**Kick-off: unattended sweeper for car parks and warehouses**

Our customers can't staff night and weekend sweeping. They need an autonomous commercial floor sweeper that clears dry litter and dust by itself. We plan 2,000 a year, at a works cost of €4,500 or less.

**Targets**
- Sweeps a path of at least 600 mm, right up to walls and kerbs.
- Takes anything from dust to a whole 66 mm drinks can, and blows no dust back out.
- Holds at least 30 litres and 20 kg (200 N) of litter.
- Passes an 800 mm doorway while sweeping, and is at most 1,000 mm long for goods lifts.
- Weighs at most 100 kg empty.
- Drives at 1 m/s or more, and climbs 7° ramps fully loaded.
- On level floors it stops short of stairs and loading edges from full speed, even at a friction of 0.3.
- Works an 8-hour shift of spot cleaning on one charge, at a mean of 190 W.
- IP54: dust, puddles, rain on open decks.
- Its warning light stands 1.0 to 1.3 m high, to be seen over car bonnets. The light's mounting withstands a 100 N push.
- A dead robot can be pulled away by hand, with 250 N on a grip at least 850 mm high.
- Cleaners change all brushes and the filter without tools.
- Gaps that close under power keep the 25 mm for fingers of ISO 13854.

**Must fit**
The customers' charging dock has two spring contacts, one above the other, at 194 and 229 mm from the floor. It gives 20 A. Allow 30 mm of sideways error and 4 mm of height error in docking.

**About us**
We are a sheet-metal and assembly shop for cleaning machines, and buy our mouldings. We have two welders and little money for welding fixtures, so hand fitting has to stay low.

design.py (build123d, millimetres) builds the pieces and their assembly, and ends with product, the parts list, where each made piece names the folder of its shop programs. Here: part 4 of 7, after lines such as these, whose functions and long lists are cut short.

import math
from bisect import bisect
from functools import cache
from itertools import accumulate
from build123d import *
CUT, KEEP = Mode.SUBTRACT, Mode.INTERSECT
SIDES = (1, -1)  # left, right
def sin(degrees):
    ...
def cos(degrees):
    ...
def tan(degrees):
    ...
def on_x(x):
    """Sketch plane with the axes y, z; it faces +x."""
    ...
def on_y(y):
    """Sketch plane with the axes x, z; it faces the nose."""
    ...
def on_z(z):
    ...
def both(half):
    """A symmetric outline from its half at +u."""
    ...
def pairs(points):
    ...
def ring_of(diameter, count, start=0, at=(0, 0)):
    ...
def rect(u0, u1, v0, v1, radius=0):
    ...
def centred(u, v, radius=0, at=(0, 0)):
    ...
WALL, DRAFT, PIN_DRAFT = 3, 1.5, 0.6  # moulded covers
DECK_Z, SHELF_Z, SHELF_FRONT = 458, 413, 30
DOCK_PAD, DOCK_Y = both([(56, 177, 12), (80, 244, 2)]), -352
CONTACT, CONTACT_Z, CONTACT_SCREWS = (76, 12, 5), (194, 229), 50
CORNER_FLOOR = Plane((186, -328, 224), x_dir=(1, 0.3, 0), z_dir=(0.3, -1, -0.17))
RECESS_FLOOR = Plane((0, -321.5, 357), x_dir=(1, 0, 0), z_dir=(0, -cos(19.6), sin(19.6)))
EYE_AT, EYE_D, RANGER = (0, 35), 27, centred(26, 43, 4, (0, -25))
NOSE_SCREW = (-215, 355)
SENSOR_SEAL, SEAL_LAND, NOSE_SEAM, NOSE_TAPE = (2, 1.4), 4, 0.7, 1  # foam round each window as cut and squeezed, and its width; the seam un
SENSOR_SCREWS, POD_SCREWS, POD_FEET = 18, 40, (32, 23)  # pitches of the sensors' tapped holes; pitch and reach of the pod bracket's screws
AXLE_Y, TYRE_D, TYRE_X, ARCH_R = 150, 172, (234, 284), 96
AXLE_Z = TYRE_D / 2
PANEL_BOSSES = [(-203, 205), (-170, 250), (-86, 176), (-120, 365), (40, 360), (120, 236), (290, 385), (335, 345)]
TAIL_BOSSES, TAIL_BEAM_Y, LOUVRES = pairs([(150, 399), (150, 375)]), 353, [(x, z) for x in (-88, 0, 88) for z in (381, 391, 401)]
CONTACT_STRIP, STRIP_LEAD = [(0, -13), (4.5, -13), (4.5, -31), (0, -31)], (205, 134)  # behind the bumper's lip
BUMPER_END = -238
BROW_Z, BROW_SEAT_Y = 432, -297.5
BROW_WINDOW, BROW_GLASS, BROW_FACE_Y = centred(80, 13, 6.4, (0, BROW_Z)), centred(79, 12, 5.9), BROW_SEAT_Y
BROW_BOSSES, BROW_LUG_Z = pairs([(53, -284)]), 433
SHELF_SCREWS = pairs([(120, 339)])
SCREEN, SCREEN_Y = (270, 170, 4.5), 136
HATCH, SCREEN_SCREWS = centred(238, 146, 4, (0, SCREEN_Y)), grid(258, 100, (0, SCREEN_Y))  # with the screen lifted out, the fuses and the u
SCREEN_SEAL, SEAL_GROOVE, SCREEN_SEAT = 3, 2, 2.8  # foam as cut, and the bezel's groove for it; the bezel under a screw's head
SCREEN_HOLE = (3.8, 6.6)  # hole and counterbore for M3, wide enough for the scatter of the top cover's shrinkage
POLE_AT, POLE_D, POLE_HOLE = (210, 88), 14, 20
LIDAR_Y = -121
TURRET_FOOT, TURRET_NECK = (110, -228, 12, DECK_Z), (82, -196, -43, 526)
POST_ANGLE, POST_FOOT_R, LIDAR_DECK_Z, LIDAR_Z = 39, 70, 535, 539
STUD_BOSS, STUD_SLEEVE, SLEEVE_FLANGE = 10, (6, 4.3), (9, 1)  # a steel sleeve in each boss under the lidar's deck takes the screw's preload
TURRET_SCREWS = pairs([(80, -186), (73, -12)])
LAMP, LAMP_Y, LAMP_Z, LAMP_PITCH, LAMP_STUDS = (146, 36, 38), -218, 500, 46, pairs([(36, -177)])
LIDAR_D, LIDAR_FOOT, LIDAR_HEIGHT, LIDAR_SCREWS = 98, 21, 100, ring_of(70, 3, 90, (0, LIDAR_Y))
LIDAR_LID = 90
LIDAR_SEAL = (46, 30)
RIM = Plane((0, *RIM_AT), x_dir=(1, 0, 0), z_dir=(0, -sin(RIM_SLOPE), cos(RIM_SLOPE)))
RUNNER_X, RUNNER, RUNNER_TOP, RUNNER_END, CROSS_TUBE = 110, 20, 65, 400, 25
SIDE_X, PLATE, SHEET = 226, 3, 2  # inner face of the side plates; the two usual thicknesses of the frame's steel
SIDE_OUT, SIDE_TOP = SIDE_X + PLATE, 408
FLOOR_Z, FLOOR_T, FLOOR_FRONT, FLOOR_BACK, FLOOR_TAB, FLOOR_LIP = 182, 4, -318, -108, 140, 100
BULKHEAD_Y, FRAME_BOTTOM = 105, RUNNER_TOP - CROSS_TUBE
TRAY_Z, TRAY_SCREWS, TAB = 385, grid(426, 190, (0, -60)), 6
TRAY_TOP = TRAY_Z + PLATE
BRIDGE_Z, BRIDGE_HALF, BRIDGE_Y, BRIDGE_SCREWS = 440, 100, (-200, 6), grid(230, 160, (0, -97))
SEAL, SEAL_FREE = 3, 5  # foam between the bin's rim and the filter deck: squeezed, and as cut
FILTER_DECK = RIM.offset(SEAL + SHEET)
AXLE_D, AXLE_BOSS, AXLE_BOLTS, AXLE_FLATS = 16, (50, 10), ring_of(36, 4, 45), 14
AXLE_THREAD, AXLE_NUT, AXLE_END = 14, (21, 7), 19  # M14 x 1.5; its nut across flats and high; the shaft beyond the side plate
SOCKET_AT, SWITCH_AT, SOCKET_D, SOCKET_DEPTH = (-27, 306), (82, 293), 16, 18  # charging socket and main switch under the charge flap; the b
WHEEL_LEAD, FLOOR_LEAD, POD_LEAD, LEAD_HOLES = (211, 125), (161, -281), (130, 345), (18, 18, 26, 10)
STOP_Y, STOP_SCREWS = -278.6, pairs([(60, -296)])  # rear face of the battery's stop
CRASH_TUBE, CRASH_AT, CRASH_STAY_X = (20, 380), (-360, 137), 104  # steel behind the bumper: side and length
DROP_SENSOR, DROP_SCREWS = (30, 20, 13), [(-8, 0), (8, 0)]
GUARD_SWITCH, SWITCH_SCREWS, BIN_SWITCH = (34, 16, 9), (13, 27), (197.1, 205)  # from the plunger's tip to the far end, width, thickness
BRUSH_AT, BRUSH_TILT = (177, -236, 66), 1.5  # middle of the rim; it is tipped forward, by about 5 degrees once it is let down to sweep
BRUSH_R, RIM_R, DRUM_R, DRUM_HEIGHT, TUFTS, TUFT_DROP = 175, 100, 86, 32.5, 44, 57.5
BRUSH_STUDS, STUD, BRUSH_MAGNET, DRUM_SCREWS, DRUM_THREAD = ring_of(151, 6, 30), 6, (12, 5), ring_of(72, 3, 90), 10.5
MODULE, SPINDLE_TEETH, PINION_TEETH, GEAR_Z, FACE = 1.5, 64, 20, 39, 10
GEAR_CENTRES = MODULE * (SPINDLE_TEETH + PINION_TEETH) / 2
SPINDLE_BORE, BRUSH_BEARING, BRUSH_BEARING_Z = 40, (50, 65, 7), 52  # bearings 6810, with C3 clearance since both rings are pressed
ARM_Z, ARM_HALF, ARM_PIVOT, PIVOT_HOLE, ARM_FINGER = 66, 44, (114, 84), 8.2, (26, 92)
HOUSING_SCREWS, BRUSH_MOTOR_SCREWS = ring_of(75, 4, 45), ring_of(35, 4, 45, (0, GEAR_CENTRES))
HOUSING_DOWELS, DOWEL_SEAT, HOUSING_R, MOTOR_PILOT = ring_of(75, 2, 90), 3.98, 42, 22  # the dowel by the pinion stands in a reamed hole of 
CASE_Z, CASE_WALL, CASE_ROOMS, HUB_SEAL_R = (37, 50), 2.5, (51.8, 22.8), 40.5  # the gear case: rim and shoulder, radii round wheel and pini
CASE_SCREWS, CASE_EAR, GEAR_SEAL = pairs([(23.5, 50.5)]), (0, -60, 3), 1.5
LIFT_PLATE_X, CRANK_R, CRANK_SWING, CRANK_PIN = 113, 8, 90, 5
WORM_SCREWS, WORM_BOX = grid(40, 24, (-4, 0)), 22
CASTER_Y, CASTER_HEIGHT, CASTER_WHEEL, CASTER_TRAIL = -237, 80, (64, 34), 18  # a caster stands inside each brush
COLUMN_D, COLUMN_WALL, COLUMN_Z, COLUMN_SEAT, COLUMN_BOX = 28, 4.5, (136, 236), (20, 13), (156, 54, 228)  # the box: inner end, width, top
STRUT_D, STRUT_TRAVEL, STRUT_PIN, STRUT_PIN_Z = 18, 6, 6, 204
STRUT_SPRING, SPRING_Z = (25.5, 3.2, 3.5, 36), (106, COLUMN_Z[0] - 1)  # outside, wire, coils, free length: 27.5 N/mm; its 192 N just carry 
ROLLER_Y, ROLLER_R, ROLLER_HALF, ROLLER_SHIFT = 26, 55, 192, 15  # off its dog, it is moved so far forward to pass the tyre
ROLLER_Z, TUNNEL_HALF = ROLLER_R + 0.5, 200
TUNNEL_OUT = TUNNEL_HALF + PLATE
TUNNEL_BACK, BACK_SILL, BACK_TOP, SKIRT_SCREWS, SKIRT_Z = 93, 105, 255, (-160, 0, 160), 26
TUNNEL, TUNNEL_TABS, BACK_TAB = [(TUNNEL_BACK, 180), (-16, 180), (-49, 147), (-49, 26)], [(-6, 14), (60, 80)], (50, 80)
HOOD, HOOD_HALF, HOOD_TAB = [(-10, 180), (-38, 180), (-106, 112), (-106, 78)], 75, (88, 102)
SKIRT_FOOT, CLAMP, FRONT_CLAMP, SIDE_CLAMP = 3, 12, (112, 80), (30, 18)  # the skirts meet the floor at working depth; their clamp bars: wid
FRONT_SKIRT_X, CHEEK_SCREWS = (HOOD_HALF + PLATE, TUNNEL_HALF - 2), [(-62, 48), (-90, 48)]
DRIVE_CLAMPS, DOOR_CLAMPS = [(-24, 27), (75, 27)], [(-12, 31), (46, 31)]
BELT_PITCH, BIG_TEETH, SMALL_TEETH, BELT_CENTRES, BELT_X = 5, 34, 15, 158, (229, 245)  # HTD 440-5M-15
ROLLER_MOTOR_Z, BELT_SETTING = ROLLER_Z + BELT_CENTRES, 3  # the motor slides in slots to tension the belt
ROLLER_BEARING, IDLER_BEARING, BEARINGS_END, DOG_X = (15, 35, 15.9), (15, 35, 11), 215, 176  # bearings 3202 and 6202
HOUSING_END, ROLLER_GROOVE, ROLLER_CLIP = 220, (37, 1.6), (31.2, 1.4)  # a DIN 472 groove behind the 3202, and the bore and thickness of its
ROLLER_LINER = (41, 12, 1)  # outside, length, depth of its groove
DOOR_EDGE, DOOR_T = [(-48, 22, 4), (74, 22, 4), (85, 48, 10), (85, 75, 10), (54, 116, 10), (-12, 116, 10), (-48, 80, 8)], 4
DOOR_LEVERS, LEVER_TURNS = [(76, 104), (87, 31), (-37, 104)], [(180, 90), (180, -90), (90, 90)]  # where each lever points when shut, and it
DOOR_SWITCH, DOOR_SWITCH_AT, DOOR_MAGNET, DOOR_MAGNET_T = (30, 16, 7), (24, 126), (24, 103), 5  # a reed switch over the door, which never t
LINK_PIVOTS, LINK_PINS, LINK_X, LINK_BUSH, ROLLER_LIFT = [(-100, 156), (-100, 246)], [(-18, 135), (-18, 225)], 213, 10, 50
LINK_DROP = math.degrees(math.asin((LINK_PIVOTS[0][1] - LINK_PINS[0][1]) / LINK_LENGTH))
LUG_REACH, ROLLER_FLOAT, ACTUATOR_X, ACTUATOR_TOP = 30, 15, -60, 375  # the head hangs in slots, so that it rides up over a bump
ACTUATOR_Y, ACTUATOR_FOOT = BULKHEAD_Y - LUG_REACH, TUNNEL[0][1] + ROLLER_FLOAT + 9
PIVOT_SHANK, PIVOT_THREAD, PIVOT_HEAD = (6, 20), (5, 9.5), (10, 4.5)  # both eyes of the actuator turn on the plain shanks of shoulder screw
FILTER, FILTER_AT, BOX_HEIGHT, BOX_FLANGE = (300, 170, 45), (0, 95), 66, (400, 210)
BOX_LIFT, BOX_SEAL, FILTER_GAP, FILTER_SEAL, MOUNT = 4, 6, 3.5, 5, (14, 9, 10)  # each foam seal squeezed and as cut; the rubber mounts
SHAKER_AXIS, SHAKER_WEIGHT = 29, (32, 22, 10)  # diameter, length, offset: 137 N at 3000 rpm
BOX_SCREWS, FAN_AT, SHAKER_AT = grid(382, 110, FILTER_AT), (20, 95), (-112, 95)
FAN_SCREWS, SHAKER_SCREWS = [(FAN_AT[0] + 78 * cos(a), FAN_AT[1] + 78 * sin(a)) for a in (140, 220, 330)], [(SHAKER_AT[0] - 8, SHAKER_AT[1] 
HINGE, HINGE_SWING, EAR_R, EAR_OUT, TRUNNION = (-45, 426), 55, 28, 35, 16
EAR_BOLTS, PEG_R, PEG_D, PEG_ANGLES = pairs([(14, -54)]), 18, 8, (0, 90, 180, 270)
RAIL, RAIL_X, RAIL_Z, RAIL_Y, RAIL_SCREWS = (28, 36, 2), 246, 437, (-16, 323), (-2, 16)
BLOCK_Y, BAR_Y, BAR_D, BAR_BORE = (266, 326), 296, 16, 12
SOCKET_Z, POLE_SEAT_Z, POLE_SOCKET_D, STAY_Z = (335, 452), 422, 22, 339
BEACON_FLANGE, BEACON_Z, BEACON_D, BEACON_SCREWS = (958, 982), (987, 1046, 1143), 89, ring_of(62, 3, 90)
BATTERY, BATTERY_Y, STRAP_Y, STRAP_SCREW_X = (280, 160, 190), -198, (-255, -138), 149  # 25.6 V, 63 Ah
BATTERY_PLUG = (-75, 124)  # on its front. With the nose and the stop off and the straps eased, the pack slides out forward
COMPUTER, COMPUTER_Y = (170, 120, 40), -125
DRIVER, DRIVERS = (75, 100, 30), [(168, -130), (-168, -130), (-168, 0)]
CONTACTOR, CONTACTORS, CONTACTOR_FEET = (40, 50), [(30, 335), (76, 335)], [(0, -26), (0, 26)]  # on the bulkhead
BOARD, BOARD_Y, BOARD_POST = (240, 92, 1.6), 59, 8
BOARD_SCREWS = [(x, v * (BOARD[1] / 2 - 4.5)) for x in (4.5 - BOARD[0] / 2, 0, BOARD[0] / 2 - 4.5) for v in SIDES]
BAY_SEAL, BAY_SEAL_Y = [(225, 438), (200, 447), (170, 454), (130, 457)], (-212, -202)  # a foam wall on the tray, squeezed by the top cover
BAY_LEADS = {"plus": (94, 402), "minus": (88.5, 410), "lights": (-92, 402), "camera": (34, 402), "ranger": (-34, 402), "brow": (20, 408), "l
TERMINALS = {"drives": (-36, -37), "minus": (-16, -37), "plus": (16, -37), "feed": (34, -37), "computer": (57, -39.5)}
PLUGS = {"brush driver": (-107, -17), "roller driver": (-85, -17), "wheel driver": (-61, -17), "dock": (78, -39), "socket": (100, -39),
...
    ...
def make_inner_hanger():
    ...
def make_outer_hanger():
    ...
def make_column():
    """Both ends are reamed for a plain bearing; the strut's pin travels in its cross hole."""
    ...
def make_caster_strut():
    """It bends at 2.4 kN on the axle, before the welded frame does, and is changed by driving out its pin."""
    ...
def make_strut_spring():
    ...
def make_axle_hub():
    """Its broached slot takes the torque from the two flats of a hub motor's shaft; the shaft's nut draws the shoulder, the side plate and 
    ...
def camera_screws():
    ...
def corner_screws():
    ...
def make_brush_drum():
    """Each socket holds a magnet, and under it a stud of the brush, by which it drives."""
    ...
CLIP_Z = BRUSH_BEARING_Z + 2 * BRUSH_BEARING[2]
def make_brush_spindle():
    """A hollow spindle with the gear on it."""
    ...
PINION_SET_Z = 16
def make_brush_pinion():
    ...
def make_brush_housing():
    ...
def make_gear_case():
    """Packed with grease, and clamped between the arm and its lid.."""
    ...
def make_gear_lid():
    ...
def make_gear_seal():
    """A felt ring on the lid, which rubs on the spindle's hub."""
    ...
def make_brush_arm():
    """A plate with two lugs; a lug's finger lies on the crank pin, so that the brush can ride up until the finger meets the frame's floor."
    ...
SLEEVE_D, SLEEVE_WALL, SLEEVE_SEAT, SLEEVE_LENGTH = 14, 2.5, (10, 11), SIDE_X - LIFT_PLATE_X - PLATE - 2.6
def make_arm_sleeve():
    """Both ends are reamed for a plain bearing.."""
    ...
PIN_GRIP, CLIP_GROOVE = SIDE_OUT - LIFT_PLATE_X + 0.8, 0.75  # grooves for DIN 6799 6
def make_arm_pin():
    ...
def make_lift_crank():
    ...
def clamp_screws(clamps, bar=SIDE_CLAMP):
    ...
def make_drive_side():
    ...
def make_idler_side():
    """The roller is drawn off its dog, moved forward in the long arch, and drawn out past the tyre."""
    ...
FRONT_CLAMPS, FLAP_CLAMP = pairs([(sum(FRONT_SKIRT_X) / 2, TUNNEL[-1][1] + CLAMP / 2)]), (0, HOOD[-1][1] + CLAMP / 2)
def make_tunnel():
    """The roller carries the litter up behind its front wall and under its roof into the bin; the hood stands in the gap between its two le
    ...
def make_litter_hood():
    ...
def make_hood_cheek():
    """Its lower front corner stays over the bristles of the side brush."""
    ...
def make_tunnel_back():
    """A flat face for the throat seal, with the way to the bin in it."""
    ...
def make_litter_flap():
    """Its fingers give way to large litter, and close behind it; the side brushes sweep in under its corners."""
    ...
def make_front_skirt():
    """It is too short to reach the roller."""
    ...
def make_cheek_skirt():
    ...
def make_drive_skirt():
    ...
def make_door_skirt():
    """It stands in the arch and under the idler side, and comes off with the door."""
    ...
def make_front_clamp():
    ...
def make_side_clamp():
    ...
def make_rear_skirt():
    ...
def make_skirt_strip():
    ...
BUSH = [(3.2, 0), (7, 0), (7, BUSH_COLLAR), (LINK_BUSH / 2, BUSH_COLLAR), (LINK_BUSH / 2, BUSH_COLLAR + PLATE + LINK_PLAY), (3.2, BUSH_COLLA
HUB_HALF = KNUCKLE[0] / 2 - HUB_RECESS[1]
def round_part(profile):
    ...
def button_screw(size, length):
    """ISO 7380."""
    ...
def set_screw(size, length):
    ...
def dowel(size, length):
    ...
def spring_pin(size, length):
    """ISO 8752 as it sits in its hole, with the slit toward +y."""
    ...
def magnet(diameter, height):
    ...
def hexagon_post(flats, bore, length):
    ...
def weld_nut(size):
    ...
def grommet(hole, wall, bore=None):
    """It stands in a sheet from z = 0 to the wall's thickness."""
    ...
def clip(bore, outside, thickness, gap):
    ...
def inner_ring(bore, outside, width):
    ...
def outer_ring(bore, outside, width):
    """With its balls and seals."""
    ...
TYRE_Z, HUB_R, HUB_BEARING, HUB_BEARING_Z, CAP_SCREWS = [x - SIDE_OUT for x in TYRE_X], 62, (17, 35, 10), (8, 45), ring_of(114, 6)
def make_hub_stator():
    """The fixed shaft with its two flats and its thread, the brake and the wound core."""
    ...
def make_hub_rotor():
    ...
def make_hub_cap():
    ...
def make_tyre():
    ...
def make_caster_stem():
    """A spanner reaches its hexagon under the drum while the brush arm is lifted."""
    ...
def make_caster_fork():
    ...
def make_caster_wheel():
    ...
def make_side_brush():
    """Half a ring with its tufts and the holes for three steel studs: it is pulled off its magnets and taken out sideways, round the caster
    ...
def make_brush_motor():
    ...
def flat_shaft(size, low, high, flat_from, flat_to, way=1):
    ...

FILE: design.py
def make_worm_motor():
    """The shaft comes out along z; the motor lies toward -x."""
    with BuildPart() as motor:
        extrude(outline(rect(-31, 21, -16, 16, 3)), -WORM_BOX)
        extrude(discs([(0, -12)], 24, on_x(-31)), -40)
        extrude(discs([(0, 0)], 6.1), -15.1, mode=CUT)
        extrude(discs(WORM_SCREWS, 3.4), -WORM_BOX, mode=CUT)
    return motor.part


def make_roller_liner():
    """The steel seat of the idler bearing."""
    (outside, length, groove), seat = ROLLER_LINER, IDLER_BEARING[1] / 2 - 0.01
    edge, root = outside / 2, outside / 2 - groove
    return round_part([(seat, 0, 0.5), (edge, 0), (edge, length / 3), (root, length / 3), (root, 2 * length / 3), (edge, 2 * length / 3), (edge, length), (seat, length)])


def make_roller():
    """Eight rows of bristles on a core, slotted for the dog at one end, with a seat for the idler bearing's liner at the other."""
    half, (outside, length, groove) = ROLLER_HALF, ROLLER_LINER
    with BuildPart() as roller:
        revolve(turned([(0, 17 - half), (14.5, 17 - half), (14.5, length - half), (outside / 2 - groove, length - half), (outside / 2 - groove, -half), (26, -half), (26, half), (10.05, half), (10.05, DOG_X - 14), (0, DOG_X - 14)]))
        for k in range(8):
            row = Plane.XY.rotated((0, 0, 45 * k))
            extrude([outline([(25, -2), (ROLLER_R - 0.3, -4.5), (ROLLER_R - 0.3, 4.5), (25, 2)], row.rotated((0, 0, 7.5 * abs(j - 3.5))).offset(48 * j - half + 0.5)) for j in range(8)], 47)
        add([block(-18, 18, -3.1, 3.1, DOG_X - 3.5, half), make_roller_liner().moved(Pos(0, 0, -half))], mode=CUT)
    return roller.part


def make_roller_motor():
    with BuildPart() as motor:
        extrude(outline(bevelled([(u, v, 3) for u, v, _ in centred(60, 60)])), -128)
        extrude(discs([(0, 0)], 50), 2.5)
        extrude(discs([(0, 0)], 10.1, on_z(2.5)), -32.6, mode=CUT)
        extrude(discs(ring_of(70, 4, 45), 5), -10, mode=CUT)
    return motor.part


def pulley_radius(teeth):
    return teeth * BELT_PITCH / math.pi / 2 - 0.57


def pulley(teeth, bore, hub, start, flange=0):
    """HTD 5M; z is the robot's x."""
    with BuildPart() as wheel:
        revolve(turned([(bore / 2, start), (hub / 2, start), (hub / 2, BELT_X[0]), (pulley_radius(teeth), BELT_X[0]), (pulley_radius(teeth), BELT_X[1]), (bore / 2, BELT_X[1])]))
        extrude(discs(ring_of(2 * pulley_radius(teeth) - 1.2, teeth), 3.1, on_z(BELT_X[0])), BELT_X[1] - BELT_X[0], mode=CUT)
        for z in (BELT_X[0] - 1, BELT_X[1]) if flange else ():
            revolve(turned([(bore / 2, z), (flange / 2, z), (flange / 2, z + 1), (bore / 2, z + 1)]))
        extrude(discs([(0, PULLEY_SET_X)], 4, on_x(0)), 20, mode=CUT)
    return wheel.part


PULLEY_SET_X = (HOUSING_END + BELT_X[0]) / 2


def make_belt():
    """Its back, without the teeth; z is the robot's x, and y is up."""
    with BuildPart() as belt:
        for thickness, mode in ((1.7, Mode.ADD), (0.02, CUT)):
            big, small = pulley_radius(BIG_TEETH) + thickness, pulley_radius(SMALL_TEETH) + thickness
            lean = math.degrees(math.asin((big - small) / BELT_CENTRES))
            low, high = ([(side * r * cos(lean), y + r * sin(lean)) for side in SIDES] for r, y in ((big, 0), (small, BELT_CENTRES)))
            loop = Wire([Edge.make_three_point_arc(low[1], (0, -big), low[0]), Edge.make_line(low[0], high[0]), Edge.make_three_point_arc(high[0], (0, BELT_CENTRES + small), high[1]), Edge.make_line(high[1], low[1])])
            extrude(on_z(BELT_X[0] + 0.5) * Face(loop), 15, dir=(0, 0, 1), mode=mode)
    return belt.part


def make_lever_post():
    """The fixed part of a quarter-turn lock, with an M5 stud; its detent is inside."""
    return round_part([(0, -7), (2.5, -7, 0.5), (2.5, 0), (5, 0), (5, DOOR_T - 0.05), (3, DOOR_T - 0.05), (3, DOOR_T + 6.05), (4.5, DOOR_T + 6.05), (4.5, DOOR_T + 8, 0.5), (0, DOOR_T + 8)])


def make_door_lever():
    """It turns over the edge of the roller's door, and ends in a hook for the finger."""
    with BuildPart() as lever:
        extrude(discs([(0, 0)], 14), 6)
        extrude(outline([(0, 0), (20, 0, 3), (26, 5, 3), (27, 11.5, 1.5), (22, 11.5, 1.5), (20, 6, 1.5), (17, 6, 1), (15, 10, 1), (11, 10, 1), (8, 6), (0, 6)], on_y(0)), 4.5, both=True)
        extrude(discs([(0, 0)], 6.1), 6, mode=CUT)
    return lever.part


def make_guard_switch():
    """The tip of its roller plunger lies at the origin and points to +x; it is drawn as it sits, pressed in by 3 of its 5 mm."""
    length, width, thickness = GUARD_SWITCH
    with BuildPart() as switch:
        extrude(outline(rect(-length, -6, -width / 2, width / 2, 2)), thickness)
        extrude(outline(rect(-7, 0, -2.5, 2.5, 2.4), on_z(2)), thickness - 4)
        extrude(discs([(-reach, 0) for reach in SWITCH_SCREWS], 3.4), thickness, mode=CUT)
    return switch.part


def make_door_switch():
    with BuildPart() as switch:
        extrude(outline(centred(*DOOR_SWITCH[:2], 2)), DOOR_SWITCH[2])
        extrude(discs(clamp_screws([(0, 0)]), 3.4), DOOR_SWITCH[2], mode=CUT)
    return switch.part


def make_drop_sensor():
    length, width, thickness = DROP_SENSOR
    with BuildPart() as module:
        extrude(outline(centred(length, width, 2)), thickness)
        extrude(outline(centred(14, 8, 3, (0, thickness / 2)), on_x(length / 2)), 1)
        extrude(discs(DROP_SCREWS, 3.4), thickness, mode=CUT)
    return module.part


def make_contact_strip():
    with BuildPart() as band:
        add(round_nose(CONTACT_STRIP))
        split(bisect_by=on_y(BUMPER_END - 38))
    return band.part


def make_contactor():
    diameter, height = CONTACTOR
    with BuildPart() as contactor:
        extrude(discs([(0, 0)], diameter), height)
        extrude(outline(centred(18, 62, 5)), 3)
        extrude([outline(ring_of(9.2, 6, 0, spot), on_z(height)) for spot in pairs([(10, 0)])], 7)
        extrude(discs(pairs([(10, 0)]), 5, on_z(height)), 10)
        extrude(discs(CONTACTOR_FEET, 4.5), 3, mode=CUT)
    return contactor.part


def make_ring_terminal():
    with BuildPart() as terminal:
        extrude(outline(rect(-4.5, 12, -4, 4, 3.9)), 0.8)
        extrude(discs([(0, 3.2)], 6.4, on_x(8)), 10)
        extrude(discs([(0, 0)], 4.3), 0.8, mode=CUT)
    return terminal.part


def make_actuator_case():
    """It hangs by its eye at the origin."""
    with BuildPart() as case:
        extrude(outline(rect(-8, 8, -14, 8, 4), on_x(0)), 6, both=True)
        extrude(outline(rect(-14, 14, -44, 13, 12), on_z(-13)), -24)
        extrude(discs([(0, 0)], 25, on_z(-37)), -72)
        extrude(discs([(0, -29)], 27, on_z(-37)), -58)
        extrude(discs([(0, 0)], 14.1, on_z(-109)), 86, mode=CUT)
        extrude(discs([(0, 0)], 6.1, on_x(0)), 6, both=True, mode=CUT)
    return case.part


def make_actuator_rod():
    with BuildPart() as rod:
        extrude(discs([(0, 0)], 14, on_z(-7)), 103)
        for side in SIDES:
            add(block(side * 6, side * 8, -8, 8, -7, ROLLER_FLOAT + 10), mode=CUT)
        extrude(discs([(0, 0)], 6.1, on_x(0)), 7, both=True, mode=CUT)
    return rod.part


def make_filter():
    width, length, height = FILTER
    pleats = [(k * 10 + 15 - width / 2, 8 if k % 2 else height - 6) for k in range(width // 10 - 2)]
    with BuildPart() as panel:
        extrude(outline(centred(width, length, 3)), height)
        extrude(outline(centred(width - 30, length - 24)), height, mode=CUT)
        extrude(outline([(x, z + 2.5) for x, z in pleats] + [(x, z - 2.5) for x, z in pleats[::-1]], on_y(0)), length / 2 - 12, both=True)
    return panel.part


def make_fan_housing():
    with BuildPart() as housing:
        extrude(discs([(0, 0)], 136), 48)
        add(block(26, 68, 0, 76, 0, 48))
        extrude([outline(centred(16, 16, 7, (x - FAN_AT[0], y - FAN_AT[1]))) for x, y in FAN_SCREWS] + [outline([(0.8 * (x - FAN_AT[0]) + u, 0.8 * (y - FAN_AT[1]) + v, 9) for u, v, _ in centred(22, 22)]) for x, y in FAN_SCREWS], 3)
        extrude(discs([(0, 0)], 130, on_z(3)), 42, mode=CUT)
        add(block(29, 65, 0, 76, 3, 45), mode=CUT)
        add([block(x - 0.6, x + 0.6, 70, 76, 3, 45) for x in (38, 47, 56)])  # finger guard
        extrude(discs([(0, 0)], 64) + discs([(x - FAN_AT[0], y - FAN_AT[1]) for x, y in FAN_SCREWS], 4.5), 3, mode=CUT)
        revolve(turned([(4.05, 45), (22, 45), (22, 24), (4.05, 24)]))
    return housing.part


def make_fan_impeller():
    with BuildPart() as impeller:
        revolve(turned([(0, 20), (25, 20), (25, 40), (54, 40), (54, 42), (23, 42), (23, 23.8), (4, 23.8), (4, 44), (0, 44)]))
        with BuildSketch(on_z(6)):
            with PolarLocations(43, 11):
                Rectangle(24, 1.6, rotation=40)
        extrude(amount=34)
    return impeller.part


def make_shaker_motor():
    with BuildPart() as motor:
        extrude(discs([(0, SHAKER_AXIS)], 34, on_x(-36)), 50)
        extrude(outline(centred(24, 56, 4, (-8, 0))), 4)
        extrude(outline(centred(24, 22, 2, (-8, 0))), SHAKER_AXIS)
        extrude(discs([(0, SHAKER_AXIS)], 6.1, on_x(14)), -10.1, mode=CUT)
        extrude(discs(feet(SHAKER_SCREWS, SHAKER_AT), 4.5), 4, mode=CUT)
    return motor.part


def make_shaker_weight():
    diameter, length, offset = SHAKER_WEIGHT
    with BuildPart() as weight:
        extrude(discs([(0, SHAKER_AXIS)], 6, on_x(4)), 20)
        extrude(discs([(0, SHAKER_AXIS - offset)], diameter, on_x(14.5)), length)
    return weight.part


def make_battery():
    with BuildPart() as battery:
        extrude(outline(centred(*BATTERY[:2], 10)), BATTERY[2])
        chamfer(battery.faces().sort_by(Axis.Z)[-1].edges(), 3)
        add(block(BATTERY_PLUG[0] - 22, BATTERY_PLUG[0] + 22, -BATTERY[1] / 2, -BATTERY[1] / 2 - 14, BATTERY_PLUG[1] - 10, BATTERY_PLUG[1] + 10))  # its keyed power and data socket
    return battery.part


def cased(size, feet):
    """Electronics in a finned aluminium case with screw feet."""
    width, length, height = size
    with BuildPart() as case:
        extrude(outline(centred(width, length, 3)), height)
        for k in range(-int(width / 16) + 1, int(width / 16)):
            add(block(8 * k - 2.5, 8 * k + 2.5, -length, length, height - 6, height), mode=CUT)
        extrude([outline(centred(24, 14, 2, (x, y - math.copysign(1.5, y)))) for x, y in feet], 2)
        extrude(discs(feet, 3.4), 2, mode=CUT)
    return case.part


def make_power_board():
    with BuildPart() as board:
        extrude(outline(centred(*BOARD[:2])), BOARD[2])
        extrude(discs(BOARD_SCREWS, 3.2), BOARD[2], mode=CUT)
    return board.part


def make_lidar_foot():
    grooves = [point for z in (4, 8, 12, 16) for point in ((LIDAR_D / 2, z), (LIDAR_D / 2 - 1.5, z), (LIDAR_D / 2 - 1.5, z + 2), (LIDAR_D / 2, z + 2))]
    with BuildPart() as foot:
        revolve(turned([(0, 0), (LIDAR_D / 2, 0), *grooves, (LIDAR_D / 2, LIDAR_FOOT), (0, LIDAR_FOOT)]))
        extrude(discs([(0, LIDAR_FOOT / 2 + 2)], 13, on_y(LIDAR_D / 2 + 1.5)), 5)  # the vent plug
        extrude(discs([(x, y - LIDAR_Y) for x, y in LIDAR_SCREWS], 4), 8, mode=CUT)
        extrude(discs([(0, 0)], LIDAR_SEAL[0] + 2), SENSOR_SEAL[1], mode=CUT)
    return foot.part


def make_lidar_window():
    return round_part([(0, LIDAR_FOOT), (LIDAR_D / 2 - 0.5, LIDAR_FOOT), (LIDAR_D / 2 - 0.5, LIDAR_LID), (LIDAR_D / 2 + 0.5, LIDAR_LID), (LIDAR_D / 2 + 0.5, LIDAR_HEIGHT, 3), (0, LIDAR_HEIGHT)])


def lamp_lenses():
    return [(k * LAMP_PITCH, 0) for k in (-1, 0, 1)]


def make_lamp_case():
    """The warning lamp; z points forward from its face, y up. It hangs by two studs."""
    width, height, depth = LAMP
    with BuildPart() as case:
        extrude(outline(centred(width + 2, height, 8)), -9)  # the bezel
        fillet(case.faces().sort_by(Axis.Z)[-1].edges(), 2)
        add(drafted(centred(width - 2, height - 4, 6), Plane.XY, -depth + 8, 3))
        fin = [(height / 2 - 0.3, -8), (height / 2 - 1.5, 6 - depth, 4), (height / 2 - 6, -depth, 2)]
        extrude([outline(both(fin), on_x(x - 1.2)) for x in range(-64, 65, 8)], 2.4, dir=(1, 0, 0))  # cooling fins over top, back and bottom
        extrude(discs(pairs([(width / 2 + 1, 0)]), 12, on_z(-12)), -depth, mode=CUT)  # a flute in each end
        add(block(-44, 44, height / 2 - 3, height / 2 + 4, -depth + 12, -depth - 10))
        extrude(outline(centred(width - 7, height - 7, 3)), -5, mode=CUT)
        add([block(x - 0.5, x + 0.5, -height / 2 + 3.5, height / 2 - 3.5, -5, -4.4) for x in range(-66, 67, 3)])  # the ribbed reflector
        for spot in lamp_lenses():  # a collar round each lens
            extrude(Pos(*spot, -5) * Face(Wire.make_ellipse(22, 13.6)), 3)
            extrude(Pos(*spot, -5) * Face(Wire.make_ellipse(20.1, 12.1)), 3, mode=CUT)
        for x, y in LAMP_STUDS:
            extrude(discs([(x, LAMP_Y - y)], 8, on_y(LIDAR_DECK_Z - LAMP_Z)), LIDAR_DECK_Z - LAMP_Z - height / 2)
            extrude(discs([(x, LAMP_Y - y)], 4, on_y(LIDAR_DECK_Z - LAMP_Z)), 8, mode=CUT)
    return case.part


def make_lamp_lens():
    with BuildPart() as lens:
        add(Solid.make_loft([Wire.make_ellipse(20 * size, 12 * size, on_z(z)) for size, z in ((1, -5), (0.93, -2), (0.7, 0.8), (0.25, 2.4))]))
    return lens.part


def sensor(window, case, depth, proud, screws=(), lenses=(), seal=SENSOR_SEAL[1]):
    """A module behind a cover and a seal, at z < 0, whose window stands in the cover's opening; its back is tapped M3."""
    with BuildPart() as module:
        extrude(outline(case, on_z(-seal)), seal - depth)
        extrude(outline(window, on_z(-seal)), seal + proud)
        for spots, diameter, plane, reach in ((screws, 3, on_z(-depth), 6), (lenses, 5, on_z(proud), -0.5)):
            if spots:
                extrude(discs(spots, diameter, plane), reach, mode=CUT)
    return module.part


EYE_SCREWS, RANGER_SCREWS, POD_HOLES = pairs([(SENSOR_SCREWS / 2, 0)]), camera_screws()[2:], pairs([(POD_SCREWS / 2, 0)])
CORNER_HOLES = pairs([tuple(CORNER_FLOOR.to_local_coords(CORNER_BACK.from_local_coords(spot)))[:2] for spot in corner_screws()])


def make_brow_camera():
    """It hangs by a lug at each end; z points forward, y up."""
    with BuildPart() as camera:
        add(sensor(BROW_GLASS, centred(90, 19, 3), 22, 3.2, lenses=[(-9, 0), (9, 0)]))
        lugs = on_y(BROW_LUG_Z - BROW_Z)
        extrude(outline(centred(120, 14, 4, (0, BROW_FACE_Y - BROW_BOSSES[0][1])), lugs), 2)
        extrude(discs([(x, BROW_FACE_Y - y) for x, y in BROW_BOSSES], 4.5, lugs), 2, mode=CUT)
    return camera.part


def lens_camera(barrel, case, depth, proud, screws=(), seal=0):
    with BuildPart() as camera:
        extrude(outline(centred(case, case, 4), on_z(-seal)), seal - depth)
        revolve(outline([(0, -seal), (barrel / 2, -seal), (barrel / 2, proud - 2.5), (barrel / 3, proud - 2.5), (barrel / 3.6, proud, 3), (0, proud)], Plane.XZ))
        if screws:
            extrude(discs(screws, 3, on_z(-depth)), 6, mode=CUT)
    return camera.part


def slab(plan, height):
    with BuildPart() as part:
        extrude(outline(plan), height)
    return part.part


def make_stop_button():
    return round_part([(0, -34), (11, -34), (11, 0), (13.5, 0), (13.5, 2), (11, 2), (11, 4), (14.5, 4, 1), (14.5, 17, 2.5), (0, 17)])

def panel_socket(depth):
    return round_part([(0, -depth), (SOCKET_D / 2, -depth), (SOCKET_D / 2, 0), (10, 0), (10, 22, 1), (6, 22), (6, 16), (0, 16)])


def make_socket_cap():
    return round_part([(9.7, 14), (12, 14), (12, 24, 1), (0, 24), (0, 22), (9.7, 22)])


def make_socket_elbow():
    """It is screwed on the charge socket until its floor meets the socket's back, and turns the lead upward, away from the roller head."""
    with BuildPart() as elbow:
        revolve(turned([(0, -22), (10, -22, 1), (10, -12), (SOCKET_D / 2, -12), (SOCKET_D / 2, -SOCKET_DEPTH), (0, -SOCKET_DEPTH)]))
        extrude(discs([(0, -17)], 9, on_y(9)), -9)
    return elbow.part


LENS_THREAD = BEACON_D - 5


def make_beacon_base():
    low, high, _ = BEACON_Z
    with BuildPart() as base:
        revolve(turned([(0, low), (BEACON_D / 2, low, 1), (BEACON_D / 2, high), (LENS_THREAD / 2, high), (LENS_THREAD / 2, high + 8, 0.5), (0, high + 8)]))
        extrude([outline(ring_of(11, 6, 0, spot), on_z(low)) for spot in BEACON_SCREWS], BEACON_FLANGE[1] - low)
        extrude(discs(BEACON_SCREWS, 4, on_z(BEACON_FLANGE[1])), 10, mode=CUT)
    return base.part


def make_beacon_lens():
    _, low, high = BEACON_Z
    ribbed = lambda radius, z: outline([((radius - 0.9 * (k % 2)) * cos(3 * k), (radius - 0.9 * (k % 2)) * sin(3 * k)) for k in range(120)], on_z(z))
    with BuildPart() as lens:
        extrude(ribbed(51, low), 17)
        extrude(ribbed(BEACON_D / 2 + 1, low + 17), high - low - 17)
        extrude(discs([(0, 0)], LENS_THREAD, on_z(low)), high - low - 3, mode=CUT)
    return lens.part


def make_turret_sleeve():
    (outside, bore), (flange, thickness), length = STUD_SLEEVE, SLEEVE_FLANGE, LIDAR_DECK_Z - TURRET_NECK[3] + WALL
    return round_part([(bore / 2, 0), (flange / 2, 0), (flange / 2, thickness), (outside / 2, thickness), (outside / 2, length, 0.3), (bore / 2, length)])


def make_board_post():
    with BuildPart() as post:
        extrude(outline(ring_of(5.5 / cos(30), 6)), BOARD_POST)
        extrude(discs([(0, 0)], 3), -5)
        extrude(discs([(0, 0)], 3, on_z(BOARD_POST)), -6, mode=CUT)
    return post.part


def make_lock_nut():
    with BuildPart() as nut:
        add(hexagon_post(8, 5, 4.7))
        revolve(turned([(2.5, 4.7), (3.75, 4.7), (3.2, 6.2), (2.5, 6.2)]))
    return nut.part


def make_screen():
    """Its bezel stands on the deck, with a groove for the seal."""
    width, length, height = SCREEN
    with BuildPart() as screen:
        extrude(outline(centred(width, length, 8, (0, SCREEN_Y))), height)
        chamfer(screen.faces().sort_by(Axis.Z)[-1].edges(), 1.5)
        extrude(outline(HATCH, grow=5.5), SEAL_GROOVE, mode=CUT)
        extrude(outline(HATCH, on_z(SEAL_GROOVE), -1), -SEAL_GROOVE - 12)
        extrude(outline(centred(223, 126, 0, (0, SCREEN_Y)), on_z(height)), -0.4, mode=CUT)  # the display
        extrude(discs(SCREEN_SCREWS, SCREEN_HOLE[0]) + discs(SCREEN_SCREWS, SCREEN_HOLE[1], on_z(SCREEN_SEAT)), height, mode=CUT)
    return screen.part


def feet(screws, at):
    return [(x - at[0], y - at[1]) for x, y in screws]


# ---------------------------------------------------------------- places

HOME = Location()
UP, DOWN, FORWARD, BACK = (0, 0, 1), (0, 0, -1), (0, -1, 0), (0, 1, 0)


def placed(piece, places):
    return [place * piece for place in places]


def each(places, others):
    return [place * other for place in places for other in others]


def spots_on(z, spots, way=UP):
    return [facing((*spot[:2], z), way, (1, 0, 0)) for spot in spots]


def spots_across(y, spots, way=FORWARD):
    return [facing((x, y, z), way, (1, 0, 0)) for x, z in spots]


def outward(x, spots, sides=SIDES, way=1):
    """Places (y, z) so far to the left and the right; their z points outward, or inward for way -1, their x to the rear."""
    return [facing((side * x, *spot[:2]), (side * way, 0, 0), BACK) for side in sides for spot in spots]


def lengthwise(y, x_dir):
    """Along the two rails of the handle."""
    return [facing((side * RAIL_X, y, RAIL_Z), BACK, (x_dir(side), 0, 0)) for side in SIDES]


def behind_cover(plane, spot=(0, 0)):
    return plane.offset(-WALL).location * Pos(*spot)


def on_both_sides(plane):
    flip = lambda v: (-v.X, v.Y, v.Z)
    return [plane, Plane(flip(plane.origin), x_dir=-Vector(flip(plane.x_dir)), z_dir=flip(plane.z_dir))]


def radial(radius, heights):
    return [facing((radius, 0, z), (1, 0, 0)) for z in heights]


LEFT, RIGHT = [1], [-1]
WHEELS, AXLE_HUBS = outward(SIDE_OUT, [(AXLE_Y, AXLE_Z)]), outward(SIDE_X - AXLE_BOSS[1], [(AXLE_Y, AXLE_Z)])
CASTERS = spots_on(0, pairs([(BRUSH_AT[0], CASTER_Y)]))
HEADS = [brush_place(side) for side in SIDES]
BRUSH_MOTORS = each(HEADS, [Pos(0, GEAR_CENTRES, ARM_Z + PLATE)])
PINIONS = each(HEADS, [Pos(0, GEAR_CENTRES, GEAR_Z) * Rot(0, 0, 180 / PINION_TEETH)])
BRUSH_BEARINGS = each(HEADS, [Pos(0, 0, BRUSH_BEARING_Z + k * BRUSH_BEARING[2]) for k in (0, 1)])
ARM_PINS = outward(SIDE_OUT + 0.4, [tilted(*ARM_PIVOT)], way=-1)
SLEEVES = outward(LIFT_PLATE_X + PLATE + 1.3, [tilted(*ARM_PIVOT)])
CRANKS = [facing((side * (LIFT_PLATE_X + 6.5), *crank_axis()), (side, 0, 0), (0, -cos(BRUSH_TILT), -sin(BRUSH_TILT))) for side in SIDES]
ROLLER_AXIS, MOTOR_AXIS = outward(0, [(ROLLER_Y, ROLLER_Z), (ROLLER_Y, ROLLER_MOTOR_Z)], LEFT)
ROLLER_DOOR = facing((-TUNNEL_OUT, ROLLER_Y, ROLLER_Z), (-1, 0, 0), FORWARD)
IDLER = ROLLER_DOOR * facing((0, 0, 0), DOWN)
LEVER_POSTS = outward(TUNNEL_OUT, DOOR_LEVERS, RIGHT)
LEVERS = [post * Pos(0, 0, DOOR_T) * Rot(0, 0, shut) for post, (shut, _) in zip(LEVER_POSTS, LEVER_TURNS)]
GUARD_SWITCHES, DOOR_SWITCHES = outward(SIDE_X, [BIN_SWITCH], LEFT, -1), outward(TUNNEL_OUT, [DOOR_SWITCH_AT], RIGHT)  # the bin's switch sits under its latch bolt
DROP_SEATS = [drop_seat(side).location for side in SIDES]
CORNER_BACKS, POD_BACKS = ([plane.location for plane in on_both_sides(back)] for back in (CORNER_BACK, pod_back()))
LINKS = [facing((x, *pivot), (1, 0, 0), (0, cos(LINK_DROP), -sin(LINK_DROP))) for pivot in LINK_PIVOTS for x in (LINK_X, -LINK_X - PLATE)]
BUSHES = outward(SIDE_X, LINK_PIVOTS, way=-1) + outward(TUNNEL_OUT, LINK_PINS)
BUSH_TOP, BOLT_SEAT = BUSH[-1][1], PIVOT_SHANK[1] / 2
ACTUATOR_EYES = [facing((ACTUATOR_X, ACTUATOR_Y, z), (1, 0, 0), x_dir) for z, x_dir in ((ACTUATOR_TOP, UP), (ACTUATOR_FOOT, BACK))]
SKIRT_ROW = [(x, 0) for x in SKIRT_SCREWS]
hung = lambda x, y, z: facing((x, y + SHEET, z), BACK, (-1, 0, 0))  # behind a wall of the tunnel
SKIRT, FLAPS = hung(0, TUNNEL_BACK, SKIRT_Z), [hung(0, HOOD[-1][0], FLAP_CLAMP[1]), *(hung(x, TUNNEL[-1][0], z) for x, z in FRONT_CLAMPS)]
SIDE_CLAMPS = outward(TUNNEL_HALF - PLATE, DRIVE_CLAMPS, LEFT, -1) + outward(TUNNEL_HALF, DOOR_CLAMPS, RIGHT, -1)
CHEEK_HEADS = outward(HOOD_HALF + 2 * PLATE, CHEEK_SCREWS)
EYE, SEAL_SEAT = behind_cover(RECESS_FLOOR, (EYE_AT[0], EYE_AT[1] + 0.5)), Pos(0, 0, -SENSOR_SEAL[1])
CORNER_WINDOWS, BROW = [behind_cover(plane) for plane in on_both_sides(CORNER_FLOOR)], facing((0, BROW_FACE_Y, BROW_Z), FORWARD, (1, 0, 0))
SOCKET = facing((SIDE_OUT, *SOCKET_AT), (1, 0, 0), BACK)
DECK = FILTER_DECK.location
BOX = DECK * Pos(0, 0, BOX_LIFT)
FAN, SHAKER = BOX * Pos(*FAN_AT, BOX_HEIGHT), BOX * Pos(*SHAKER_AT, BOX_HEIGHT)
EAR_HOLES, CONTACT_STUDS = [(HINGE[0] + u, HINGE[1] + v) for u, v in EAR_BOLTS], [(side * CONTACT_SCREWS / 2, z) for z in CONTACT_Z for side in SIDES]
STUDS = spots_across(DOCK_Y + WALL, CONTACT_STUDS, BACK)
DOCK_LEADS = [stud * Pos(0, 0, 4) for stud in STUDS[::2]]
HUBS = outward(RAIL_X - HUB_HALF, [HINGE], way=-1)
FRAME_NUTS = {
    "Side plate-1": outward(SIDE_X, [NOSE_SCREW], LEFT, -1), "Side plate-2": outward(SIDE_X, [NOSE_SCREW], RIGHT, -1),
    **{f"{name} hanger-{k}": [plane.location * facing((0, 0, -WALL - 0.35 - PLATE), DOWN)] for k, side in enumerate(SIDES, 1) for name, plane in zip(("Inner", "Outer"), guard_screws(side))},
    "Tail beam-1": spots_on(SHELF_Z - WALL - SHEET, SHELF_SCREWS, DOWN), "Filter deck-1": each([DECK], spots_on(-SHEET, BOX_SCREWS, DOWN)),
    "Tray-1": spots_on(TRAY_Z, BRIDGE_SCREWS, DOWN), "Turret bridge-1": spots_on(BRIDGE_Z - SHEET, TURRET_SCREWS, DOWN)}
BAR = lambda x, side=1: facing((x, BAR_Y, RAIL_Z), (side, 0, 0), BACK)
LAMP_FACE = facing((0, LAMP_Y, LAMP_Z), FORWARD, (1, 0, 0))
LIDAR = Pos(0, LIDAR_Y, LIDAR_Z)
BOARD_AT = Pos(0, BOARD_Y, TRAY_TOP + BOARD_POST)


def copies(name, last, first=1):
    return [f"{name}-{k}" for k in range(first, last + 1)]


def tapped(size, spots, start, end):
    return [{"male": False, "d": size, "pitch": PITCH[size], "from": [*spot, start], "to": [*spot, end]} for spot in spots]


def thread(male, size, start, end, pitch=None):
    return {"male": male, "d": size, "pitch": pitch or PITCH[size], "from": list(start), "to": list(end)}


# ---------------------------------------------------------------- joints, cables and steps of assembly

def hinge(name, on, place, axis=None, **more):
    return {"name": name, "type": "hinge", "on": on, "moves": more.pop("moves", name), "at": list(place.position), "axis": list(axis or place.z_axis.direction), **more}


def slide(name, on, moves, at, axis, travel, **more):
    return {"name": name, "type": "slide", "on": on, "moves": moves, "at": list(at), "axis": list(axis), "range": [0, travel], **more}


def drive(joint, fixed, moving, rated, peak, speed, brake=False):
    return {"joint": joint, "by": [fixed, moving], "rated": rated, "peak": peak, "speed": speed, "brake": brake}


def joined(how, piece, *others):
    return [[other, piece, how] for other in others]


def cable(diameter, *route, start="frame"):
    """From a part of the body that is named, along the corners of a route through the frame."""
    route = [Vector(p) for p in route]
    through = [[start, list(route[0]), list((route[1] - route[0]).normalized())]]
    for before, corner, after in zip(route, route[1:], route[2:]):
        a, b = corner - before, after - corner
        reach = min(4 * diameter * max(tan(a.get_angle(b) / 2), 0.6), a.length * (0.95 if before is route[0] else 0.49), b.length * (0.95 if after is route[-1] else 0.49))
        through += [["frame", list(corner + way.normalized() * side * reach), list(way.normalized())] for way, side in ((a, -1), (b, 1))]
    return {"d": diameter, "finish": "black rubber", "through": [*through, ["frame", list(route[-1]), list((route[-1] - route[-2]).normalized())]]}


def plug(name, height=432):
    """Down from that height into a plug of the power board."""
    x, y = PLUGS[name]
    return [(x, BOARD_Y + y, height), (x, BOARD_Y + y, TRAY_TOP + BOARD_POST + 12)]


def terminal(name):
    x, y = TERMINALS[name]
    return x, BOARD_Y + y - 6, TRAY_TOP + BOARD_POST + 10


def contactor_stud(k, pole):
    x, z = CONTACTORS[k]
    return x + 10 * pole, BULKHEAD_Y - CONTACTOR[1] - 10, z


def driver_plug(k, x, y):
    """Up to the level of the harness and down into a driver."""
    return [(DRIVERS[k][0] + x, DRIVERS[k][1] + y, TRAY_TOP + DRIVER[2] + rise) for rise in (24, 0)]


def through_wall(lead, y=COMPUTER_Y - COMPUTER[1] / 2):
    """A point in line with a lead's hole in the bay seal."""
    return BAY_LEADS[lead][0], y, BAY_LEADS[lead][1]


def point(place, *local):
    return tuple((place * Pos(*local)).position)


def flipped(side, *points):
    return [(side * x, y, z) for x, y, z in points]


def put(way, *names, travel=700, **more):
    return {"put": list(names), "from": list(way), "travel": travel, **more}


def screw(way, *names):
    return put(way, *names, travel=35)


def led(moves, *names, **more):
    return {"put": list(names), "path": [list(move) for move in moves], **more}


def group(name, first, *steps):
    return {"group": name, "steps": [{"put": first if isinstance(first, list) else [first]}, *steps]}


def share(name, count, k):
    """The copies of the left (1) or right (2) side."""
    return copies(name, count * k, count * (k - 1) + 1)


def brush_head_steps(k, side):
    up = HEADS[0].z_axis.direction
    rings = lambda n: (f"Brush inner ring-{n}", f"Brush outer ring-{n}")
    return [
        group(f"spindle {k}", f"Brush housing-{k}", put(up, *share("Housing dowel", 2, k)), put(up, *rings(2 * k - 1)), put(up, *rings(2 * k)), put(-up, f"Brush spindle-{k}"), put(up, f"Spindle clip-{k}")),
        group(f"gear lid {k}", f"Gear lid-{k}", put(up, f"Gear seal-{k}")), group(f"drum {k}", f"Brush drum-{k}", put(-up, *share("Brush magnet", 6, k))),
        group(f"brush head {k}", f"Brush arm-{k}", put((side, 0, 0), f"Arm sleeve-{k}"), put((-side, 0, 0), f"Arm bush-{2 * k - 1}"), put((side, 0, 0), f"Arm bush-{2 * k}"),
              put(up, f"Brush motor-{k}", f"Brush motor shaft-{k}"), screw(-up, *share("Brush motor screw", 4, k)),
              put(-up, f"Brush pinion-{k}"), screw(PINIONS[0].x_axis.direction, f"Pinion set screw-{k}"), put(-up, f"Gear case-{k}"), put(-up, f"@spindle {k}"), screw(up, *share("Housing screw", 4, k)),
              put(-up, f"@gear lid {k}"), put(up, *share("Gear case screw", 2, k), f"Gear lid screw-{k}"), put(-up, f"@drum {k}"), screw(-up, *share("Drum screw", 3, k))),
        put(DOWN, f"@brush head {k}"), put((side, 0, 0), f"Arm pin-{k}"), put(BACK, *share("Arm clip", 2, k), travel=15),
        group(f"crank {k}", f"Lift crank-{k}", put((side, 0, 0), f"Crank pin-{k}")),
        group(f"brush lift {k}", [f"Lift motor-{k}", f"Lift motor shaft-{k}"], put((side, 0, 0), f"@crank {k}"), screw(-CRANKS[0].x_axis.direction, f"Crank set screw-{k}")),
        led([(-side * 49, 0, 0), (0, 0, -300)], f"@brush lift {k}"), screw((-side, 0, 0), *share("Lift motor screw", 4, k)),
        put(DOWN, f"Strut spring-{k}"), put(DOWN, f"Caster strut-{k}"), put((-side, 0, 0), f"Strut pin-{k}", travel=60), put(DOWN, f"Caster stem-{k}", f"Caster fork-{k}", f"Caster wheel-{k}")]


def nuts_of(name):
    """The weld nuts on a piece of the frame."""
    owners = [owner for owner, places in FRAME_NUTS.items() for _ in places]
    return [f"Frame nut-{k}" for k, owner in enumerate(owners, 1) if owner == name]


def with_nuts(name, *steps):
    return group(name.lower(), name, put(FRAME_NUTS[name][0].z_axis.direction, *nuts_of(name), travel=100), *steps)


def wheel_steps(k, side):
    out = (side, 0, 0)
    motor = [f"{name}-{k}" for name in ("Hub stator", "Hub rotor", "Hub cap", "Tyre")] + share("Hub inner ring", 2, k) + share("Hub outer ring", 2, k) + share("Hub cap screw", 6, k)
    return [put(BACK, f"Axle hub-{k}"), screw(out, *share("Axle bolt", 4, k)), put(out, *motor), screw((-side, 0, 0), f"Axle nut-{k}")]


def flank_steps(k, side, name):
    out, inward, behind = (side, 0, 0), (-side, 0, 0), -POD_BACKS[k - 1].z_axis.direction
    *screws, under_beam = share("Panel screw", len(PANEL_BOSSES), k)
    return [
        group(f"knuckle {k}", f"Handle knuckle-{k}", put(out, f"Hinge bush-{k}"), put(out, f"Handle ear-{k}"), put(inward, f"Friction washer-{k}"), put(inward, f"Disc spring-{k}"), screw(inward, f"Hinge screw-{k}")),
        put(out, f"@knuckle {k}"), put(out, *share("Ear washer", 2, k)), screw(out, *share("Ear bolt", 2, k)),
        group(f"pod camera {k}", f"Pod bracket-{k}", put(-behind, f"Pod camera-{k}"), screw(behind, *share("Pod camera screw", 2, k))),
        group(f"pod {k}", f"{name} pod-1", led([behind * 3, (-side * 100, 0, 0)], f"@pod camera {k}"), screw(inward, *share("Pod bracket screw", 2, k))), put(out, f"@pod {k}"), screw(inward, *share("Pod screw", 2, k)),
        group(f"panel {k}", f"{name} panel-1", put(inward, *share("Panel insert", len(PANEL_BOSSES), k))), put(out, f"@panel {k}"), *(screw(inward, name) for name in screws),
        led([(-side * 35, 0, 0), (0, -25, 0), (0, 0, 300)], under_beam)]


def rail_steps(k, side, name):
    return [group(f"tube {k}", f"Handle tube-{k}", put(FORWARD, f"Tube slider-{k}")),
            group(f"rail {k}", f"{name} rail-1", put(FORWARD, f"@tube {k}"), put(BACK, f"Handle block-{k}"), put((side, 0, 0), f"Stop washer-{k}"), put((side, 0, 0), f"Stop pin-{k}"))]


if __name__ == "__main__":
    assembly = Compound(children=[
        *placed(make_side_plate(), [Pos(SIDE_X, 0, 0), Pos(-SIDE_OUT, 0, 0)]),  # Side plate
        HOME * make_floor(),  # Floor-1
        HOME * make_bulkhead(),  # Bulkhead-1
        HOME * make_tail_beam(),  # Tail beam-1
        DECK * make_filter_deck(),  # Filter deck-1
        facing((-SIDE_X, BULKHEAD_Y + PLATE + CROSS_TUBE / 2, RUNNER_TOP - CROSS_TUBE / 2), (1, 0, 0), BACK) * make_cross_tube(),  # Cross tube-1
        *placed(make_runner(), spots_across(BULKHEAD_Y + PLATE + CROSS_TUBE, pairs([(RUNNER_X, RUNNER_TOP - RUNNER / 2)]), BACK)),  # Runner
        *placed(make_tray_tab(), [facing((x, y, TRAY_Z), UP, (x, 0, 0)) for x, y in TRAY_SCREWS]),  # Tray tab
        *placed(make_lug(), each(ACTUATOR_EYES[:1], [Pos(0, 0, LUG_GAP), Pos(0, 0, -LUG_GAP - PLATE)])),  # Lug
        *placed(make_slotted_lug(), each(ACTUATOR_EYES[1:], [Pos(0, 0, LUG_GAP), Pos(0, 0, -LUG_GAP - PLATE)])),  # Slotted lug
        facing((-CRASH_TUBE[1] / 2, *CRASH_AT), (1, 0, 0), BACK) * make_crash_tube(),  # Crash tube-1
        *placed(make_crash_stay(), spots_on(0, pairs([(CRASH_STAY_X, 0)]))),  # Crash stay
        HOME * make_drop_bracket(),  # Drop bracket-1
        *placed(make_lift_plate(), [Pos(LIFT_PLATE_X, 0, 0), Pos(-LIFT_PLATE_X - PLATE, 0, 0)]),  # Lift plate
        *placed(make_inner_hanger(), [guard_screws(side)[0].location for side in SIDES]),  # Inner hanger
        *placed(make_outer_hanger(), [guard_screws(side)[1].location for side in SIDES]),  # Outer hanger
        *placed(make_column(), each(CASTERS, [Pos(0, 0, COLUMN_Z[0])])),  # Column
        *placed(make_column_box(), [HOME, Pos(0, 2 * CASTER_Y, 0) * Rot(0, 0, 180)]),  # Column box
        *placed(round_part([(9.02, -1), (13, -1), (13, 0), (10.02, 0), (10.02, 11), (9.02, 11)]), each(CASTERS, [Pos(0, 0, COLUMN_Z[0]), facing((0, 0, COLUMN_Z[1]), DOWN)])),  # Column bush
        *placed(make_caster_strut(), CASTERS),  # Caster strut
        *placed(make_strut_spring(), each(CASTERS, [Pos(0, 0, SPRING_Z[0])])),  # Strut spring
        *placed(spring_pin(STRUT_PIN, COLUMN_D), each(CASTERS, radial(-COLUMN_D / 2, [STRUT_PIN_Z]))),  # Strut pin
        Pos(0, 0, FLOOR_Z + FLOOR_T) * make_battery_stop(),  # Battery stop-1
        *placed(button_screw(5, 8), spots_on(FLOOR_Z + FLOOR_T + PLATE, STOP_SCREWS)),  # Battery stop screw
        Pos(*POLE_AT, STAY_Z) * make_pole_stay(),  # Pole stay-1
        *placed(weld_nut(4), [place for places in FRAME_NUTS.values() for place in places]),  # Frame nut
        *placed(weld_nut(8), outward(SIDE_X, EAR_HOLES, way=-1)),  # Ear nut
        *placed(weld_nut(5), spots_on(CRASH_AT[1] + CRASH_TUBE[0] / 2, LUG_SCREWS)),  # Crash nut
        *placed(grommet(LEAD_HOLES[0], SHEET), each([DECK], spots_on(-SHEET, on_slope(pairs([WHEEL_LEAD]))))),  # Deck grommet
        *placed(grommet(LEAD_HOLES[1], FLOOR_T), spots_on(FLOOR_Z, pairs([FLOOR_LEAD]))),  # Floor grommet
        *placed(grommet(LEAD_HOLES[2], PLATE), outward(SIDE_X, [POD_LEAD])),  # Side grommet
        Pos(0, BULKHEAD_Y, 0) * make_throat_seal(),  # Throat seal-1

        RIM.offset(SEAL).location * make_deck_seal(),  # Deck seal-1
        Pos(0, BULKHEAD_Y + PLATE, 0) * make_inlet_seal(),  # Inlet seal-1
        facing((fan_mouth().X, TAIL_BEAM_Y - SHEET, fan_mouth().Z), FORWARD, (1, 0, 0)) * make_fan_duct(),  # Fan duct-1
        Pos(0, BAY_SEAL_Y[1], 0) * make_bay_seal(),  # Bay seal-1
        *placed(make_axle_hub(), AXLE_HUBS),  # Axle hub
        *placed(button_screw(6, 10), each(WHEELS, spots_on(0, AXLE_BOLTS))),  # Axle bolt
        *placed(hexagon_post(AXLE_NUT[0], AXLE_THREAD, AXLE_NUT[1]), each(AXLE_HUBS, [Pos(0, 0, -AXLE_NUT[1])])),  # Axle nut
        *placed(make_hub_stator(), WHEELS),  # Hub stator
        *placed(inner_ring(*HUB_BEARING), each(WHEELS, [Pos(0, 0, z) for z in HUB_BEARING_Z])),  # Hub inner ring
        *placed(outer_ring(*HUB_BEARING), each(WHEELS, [Pos(0, 0, z) for z in HUB_BEARING_Z])),  # Hub outer ring
        *placed(make_hub_rotor(), WHEELS),  # Hub rotor
        *placed(make_hub_cap(), WHEELS),  # Hub cap
        *placed(button_screw(4, 10), each(WHEELS, spots_on(TYRE_Z[1] + 2, CAP_SCREWS))),  # Hub cap screw
        *placed(make_tyre(), WHEELS),  # Tyre
        *placed(make_caster_stem(), CASTERS),  # Caster stem
        *placed(make_caster_fork(), CASTERS),  # Caster fork
        *placed(make_caster_wheel(), each(CASTERS, [facing((0, CASTER_TRAIL, CASTER_WHEEL[0] / 2), (1, 0, 0))])),  # Caster wheel
        *placed(make_side_brush(), each(HEADS, [HOME, Rot(0, 0, 180)])),  # Side brush
        *placed(dowel(BRUSH_MAGNET[0] - 0.1, 2 * STUD), each(HEADS, spots_on(-STUD, BRUSH_STUDS))),  # Brush stud
        *placed(magnet(*BRUSH_MAGNET), each(HEADS, spots_on(STUD, BRUSH_STUDS))),  # Brush magnet
        *placed(make_brush_drum(), HEADS),  # Brush drum
        *placed(button_screw(4, 12), each(HEADS, spots_on(DRUM_HEIGHT - WALL, DRUM_SCREWS, DOWN))),  # Drum screw
        *placed(make_brush_spindle(), HEADS),  # Brush spindle
        *placed(inner_ring(*BRUSH_BEARING), BRUSH_BEARINGS),  # Brush inner ring
        *placed(outer_ring(*BRUSH_BEARING), BRUSH_BEARINGS),  # Brush outer ring
        *placed(clip(47, 57.2, 1.9, 3), each(HEADS, [Pos(0, 0, CLIP_Z)])),  # Spindle clip
        *placed(make_brush_housing(), HEADS),  # Brush housing
        *placed(make_brush_arm(), HEADS),  # Brush arm
        *placed(button_screw(4, 12), each(HEADS, spots_on(ARM_Z + PLATE, HOUSING_SCREWS))),  # Housing screw
        *placed(dowel(4, 10), each(HEADS, spots_on(ARM_Z + PLATE - 10, HOUSING_DOWELS))),  # Housing dowel
        *placed(make_gear_case(), HEADS),  # Gear case
        *placed(make_gear_lid(), each(HEADS, [Pos(0, 0, CASE_Z[0])])),  # Gear lid
        *placed(make_gear_seal(), each(HEADS, [Pos(0, 0, CASE_Z[0])])),  # Gear seal
        *placed(button_screw(4, 35), each(HEADS, spots_on(ARM_Z + PLATE, CASE_SCREWS))),  # Gear case screw
        *placed(button_screw(4, 6), each(HEADS, spots_on(CASE_Z[0] + CASE_EAR[2], [CASE_EAR]))),  # Gear lid screw
        *placed(make_arm_sleeve(), SLEEVES),  # Arm sleeve
        *placed(round_part([(4.03, -1), (7.5, -1), (7.5, 0), (5.02, 0), (5.02, 9), (4.03, 9)]), each(SLEEVES, [HOME, facing((0, 0, SLEEVE_LENGTH), DOWN)])),  # Arm bush
        *placed(make_arm_pin(), ARM_PINS),  # Arm pin
        *placed(clip(6, 12, 0.7, 5), each(ARM_PINS, [Pos(0, 0, z) * Rot(0, 0, 180) for z in (-0.7, PIN_GRIP)])),  # Arm clip
        *placed(make_brush_motor(), BRUSH_MOTORS),  # Brush motor
        *placed(flat_shaft(8, 0, 50, 0, 22), PINIONS),  # Brush motor shaft
        *placed(button_screw(4, 10), each(HEADS, spots_on(ARM_Z, BRUSH_MOTOR_SCREWS, DOWN))),  # Brush motor screw
        *placed(make_brush_pinion(), PINIONS),  # Brush pinion
        *placed(set_screw(4, 6), each(PINIONS, radial(3.5 + 6, [PINION_SET_Z]))),  # Pinion set screw
        *placed(make_worm_motor(), outward(LIFT_PLATE_X, [crank_axis()])),  # Lift motor
        *placed(flat_shaft(6, -21.5, 10, -1, 10, -1), CRANKS),  # Lift motor shaft
        *placed(button_screw(3, 25), outward(LIFT_PLATE_X - WORM_BOX, [(crank_axis()[0] + u, crank_axis()[1] + v) for u, v in WORM_SCREWS], way=-1)),  # Lift motor screw
        *placed(make_lift_crank(), CRANKS),  # Lift crank
        *placed(dowel(CRANK_PIN, 20), each(CRANKS, [Pos(CRANK_R, 0, 0)])),  # Crank pin
        *placed(set_screw(4, 10), each(CRANKS, [facing((-2.5 - 10, 0, 5), (-1, 0, 0))])),  # Crank set screw
        Pos(TUNNEL_HALF, 0, 0) * make_drive_side(),  # Drive side-1
        Pos(-TUNNEL_OUT, 0, 0) * make_idler_side(),  # Idler side-1
        HOME * make_tunnel(),  # Tunnel-1
        HOME * make_tunnel_back(),  # Tunnel back-1
        HOME * make_litter_hood(),  # Litter hood-1
        *placed(make_hood_cheek(), [Pos(HOOD_HALF, 0, 0), Pos(-HOOD_HALF - PLATE, 0, 0)]),  # Hood cheek
        FLAPS[0] * make_litter_flap(),  # Litter flap-1
        *placed(make_front_skirt(), FLAPS[1:]),  # Front skirt
        *placed(make_front_clamp(), each(FLAPS, [Pos(0, 0, SHEET)])),  # Front clamp
        *placed(button_screw(4, 8), each(FLAPS, spots_on(-SHEET, clamp_screws([(0, 0)], FRONT_CLAMP), DOWN))),  # Front clamp screw
        *placed(make_cheek_skirt(), [Pos(HOOD_HALF + PLATE, 0, 0), Pos(-HOOD_HALF - 2 * PLATE, 0, 0)]),  # Cheek skirt
        *placed(round_tube(9, 4.3, 0.8), CHEEK_HEADS),  # Cheek washer
        *placed(button_screw(4, 8), each(CHEEK_HEADS, [Pos(0, 0, 0.8)])),  # Cheek screw
        Pos(TUNNEL_HALF - PLATE, 0, 0) * make_drive_skirt(),  # Drive skirt-1
        Pos(-TUNNEL_OUT, 0, 0) * make_door_skirt(),  # Door skirt-1
        *placed(make_side_clamp(), SIDE_CLAMPS),  # Side clamp
        *placed(button_screw(4, 10), outward(TUNNEL_OUT, clamp_screws(DRIVE_CLAMPS), LEFT) + outward(TUNNEL_OUT + DOOR_T, clamp_screws(DOOR_CLAMPS), RIGHT)),  # Side clamp screw
        SKIRT * make_rear_skirt(),  # Rear skirt-1
        SKIRT * Pos(0, 0, SHEET) * make_skirt_strip(),  # Skirt strip-1
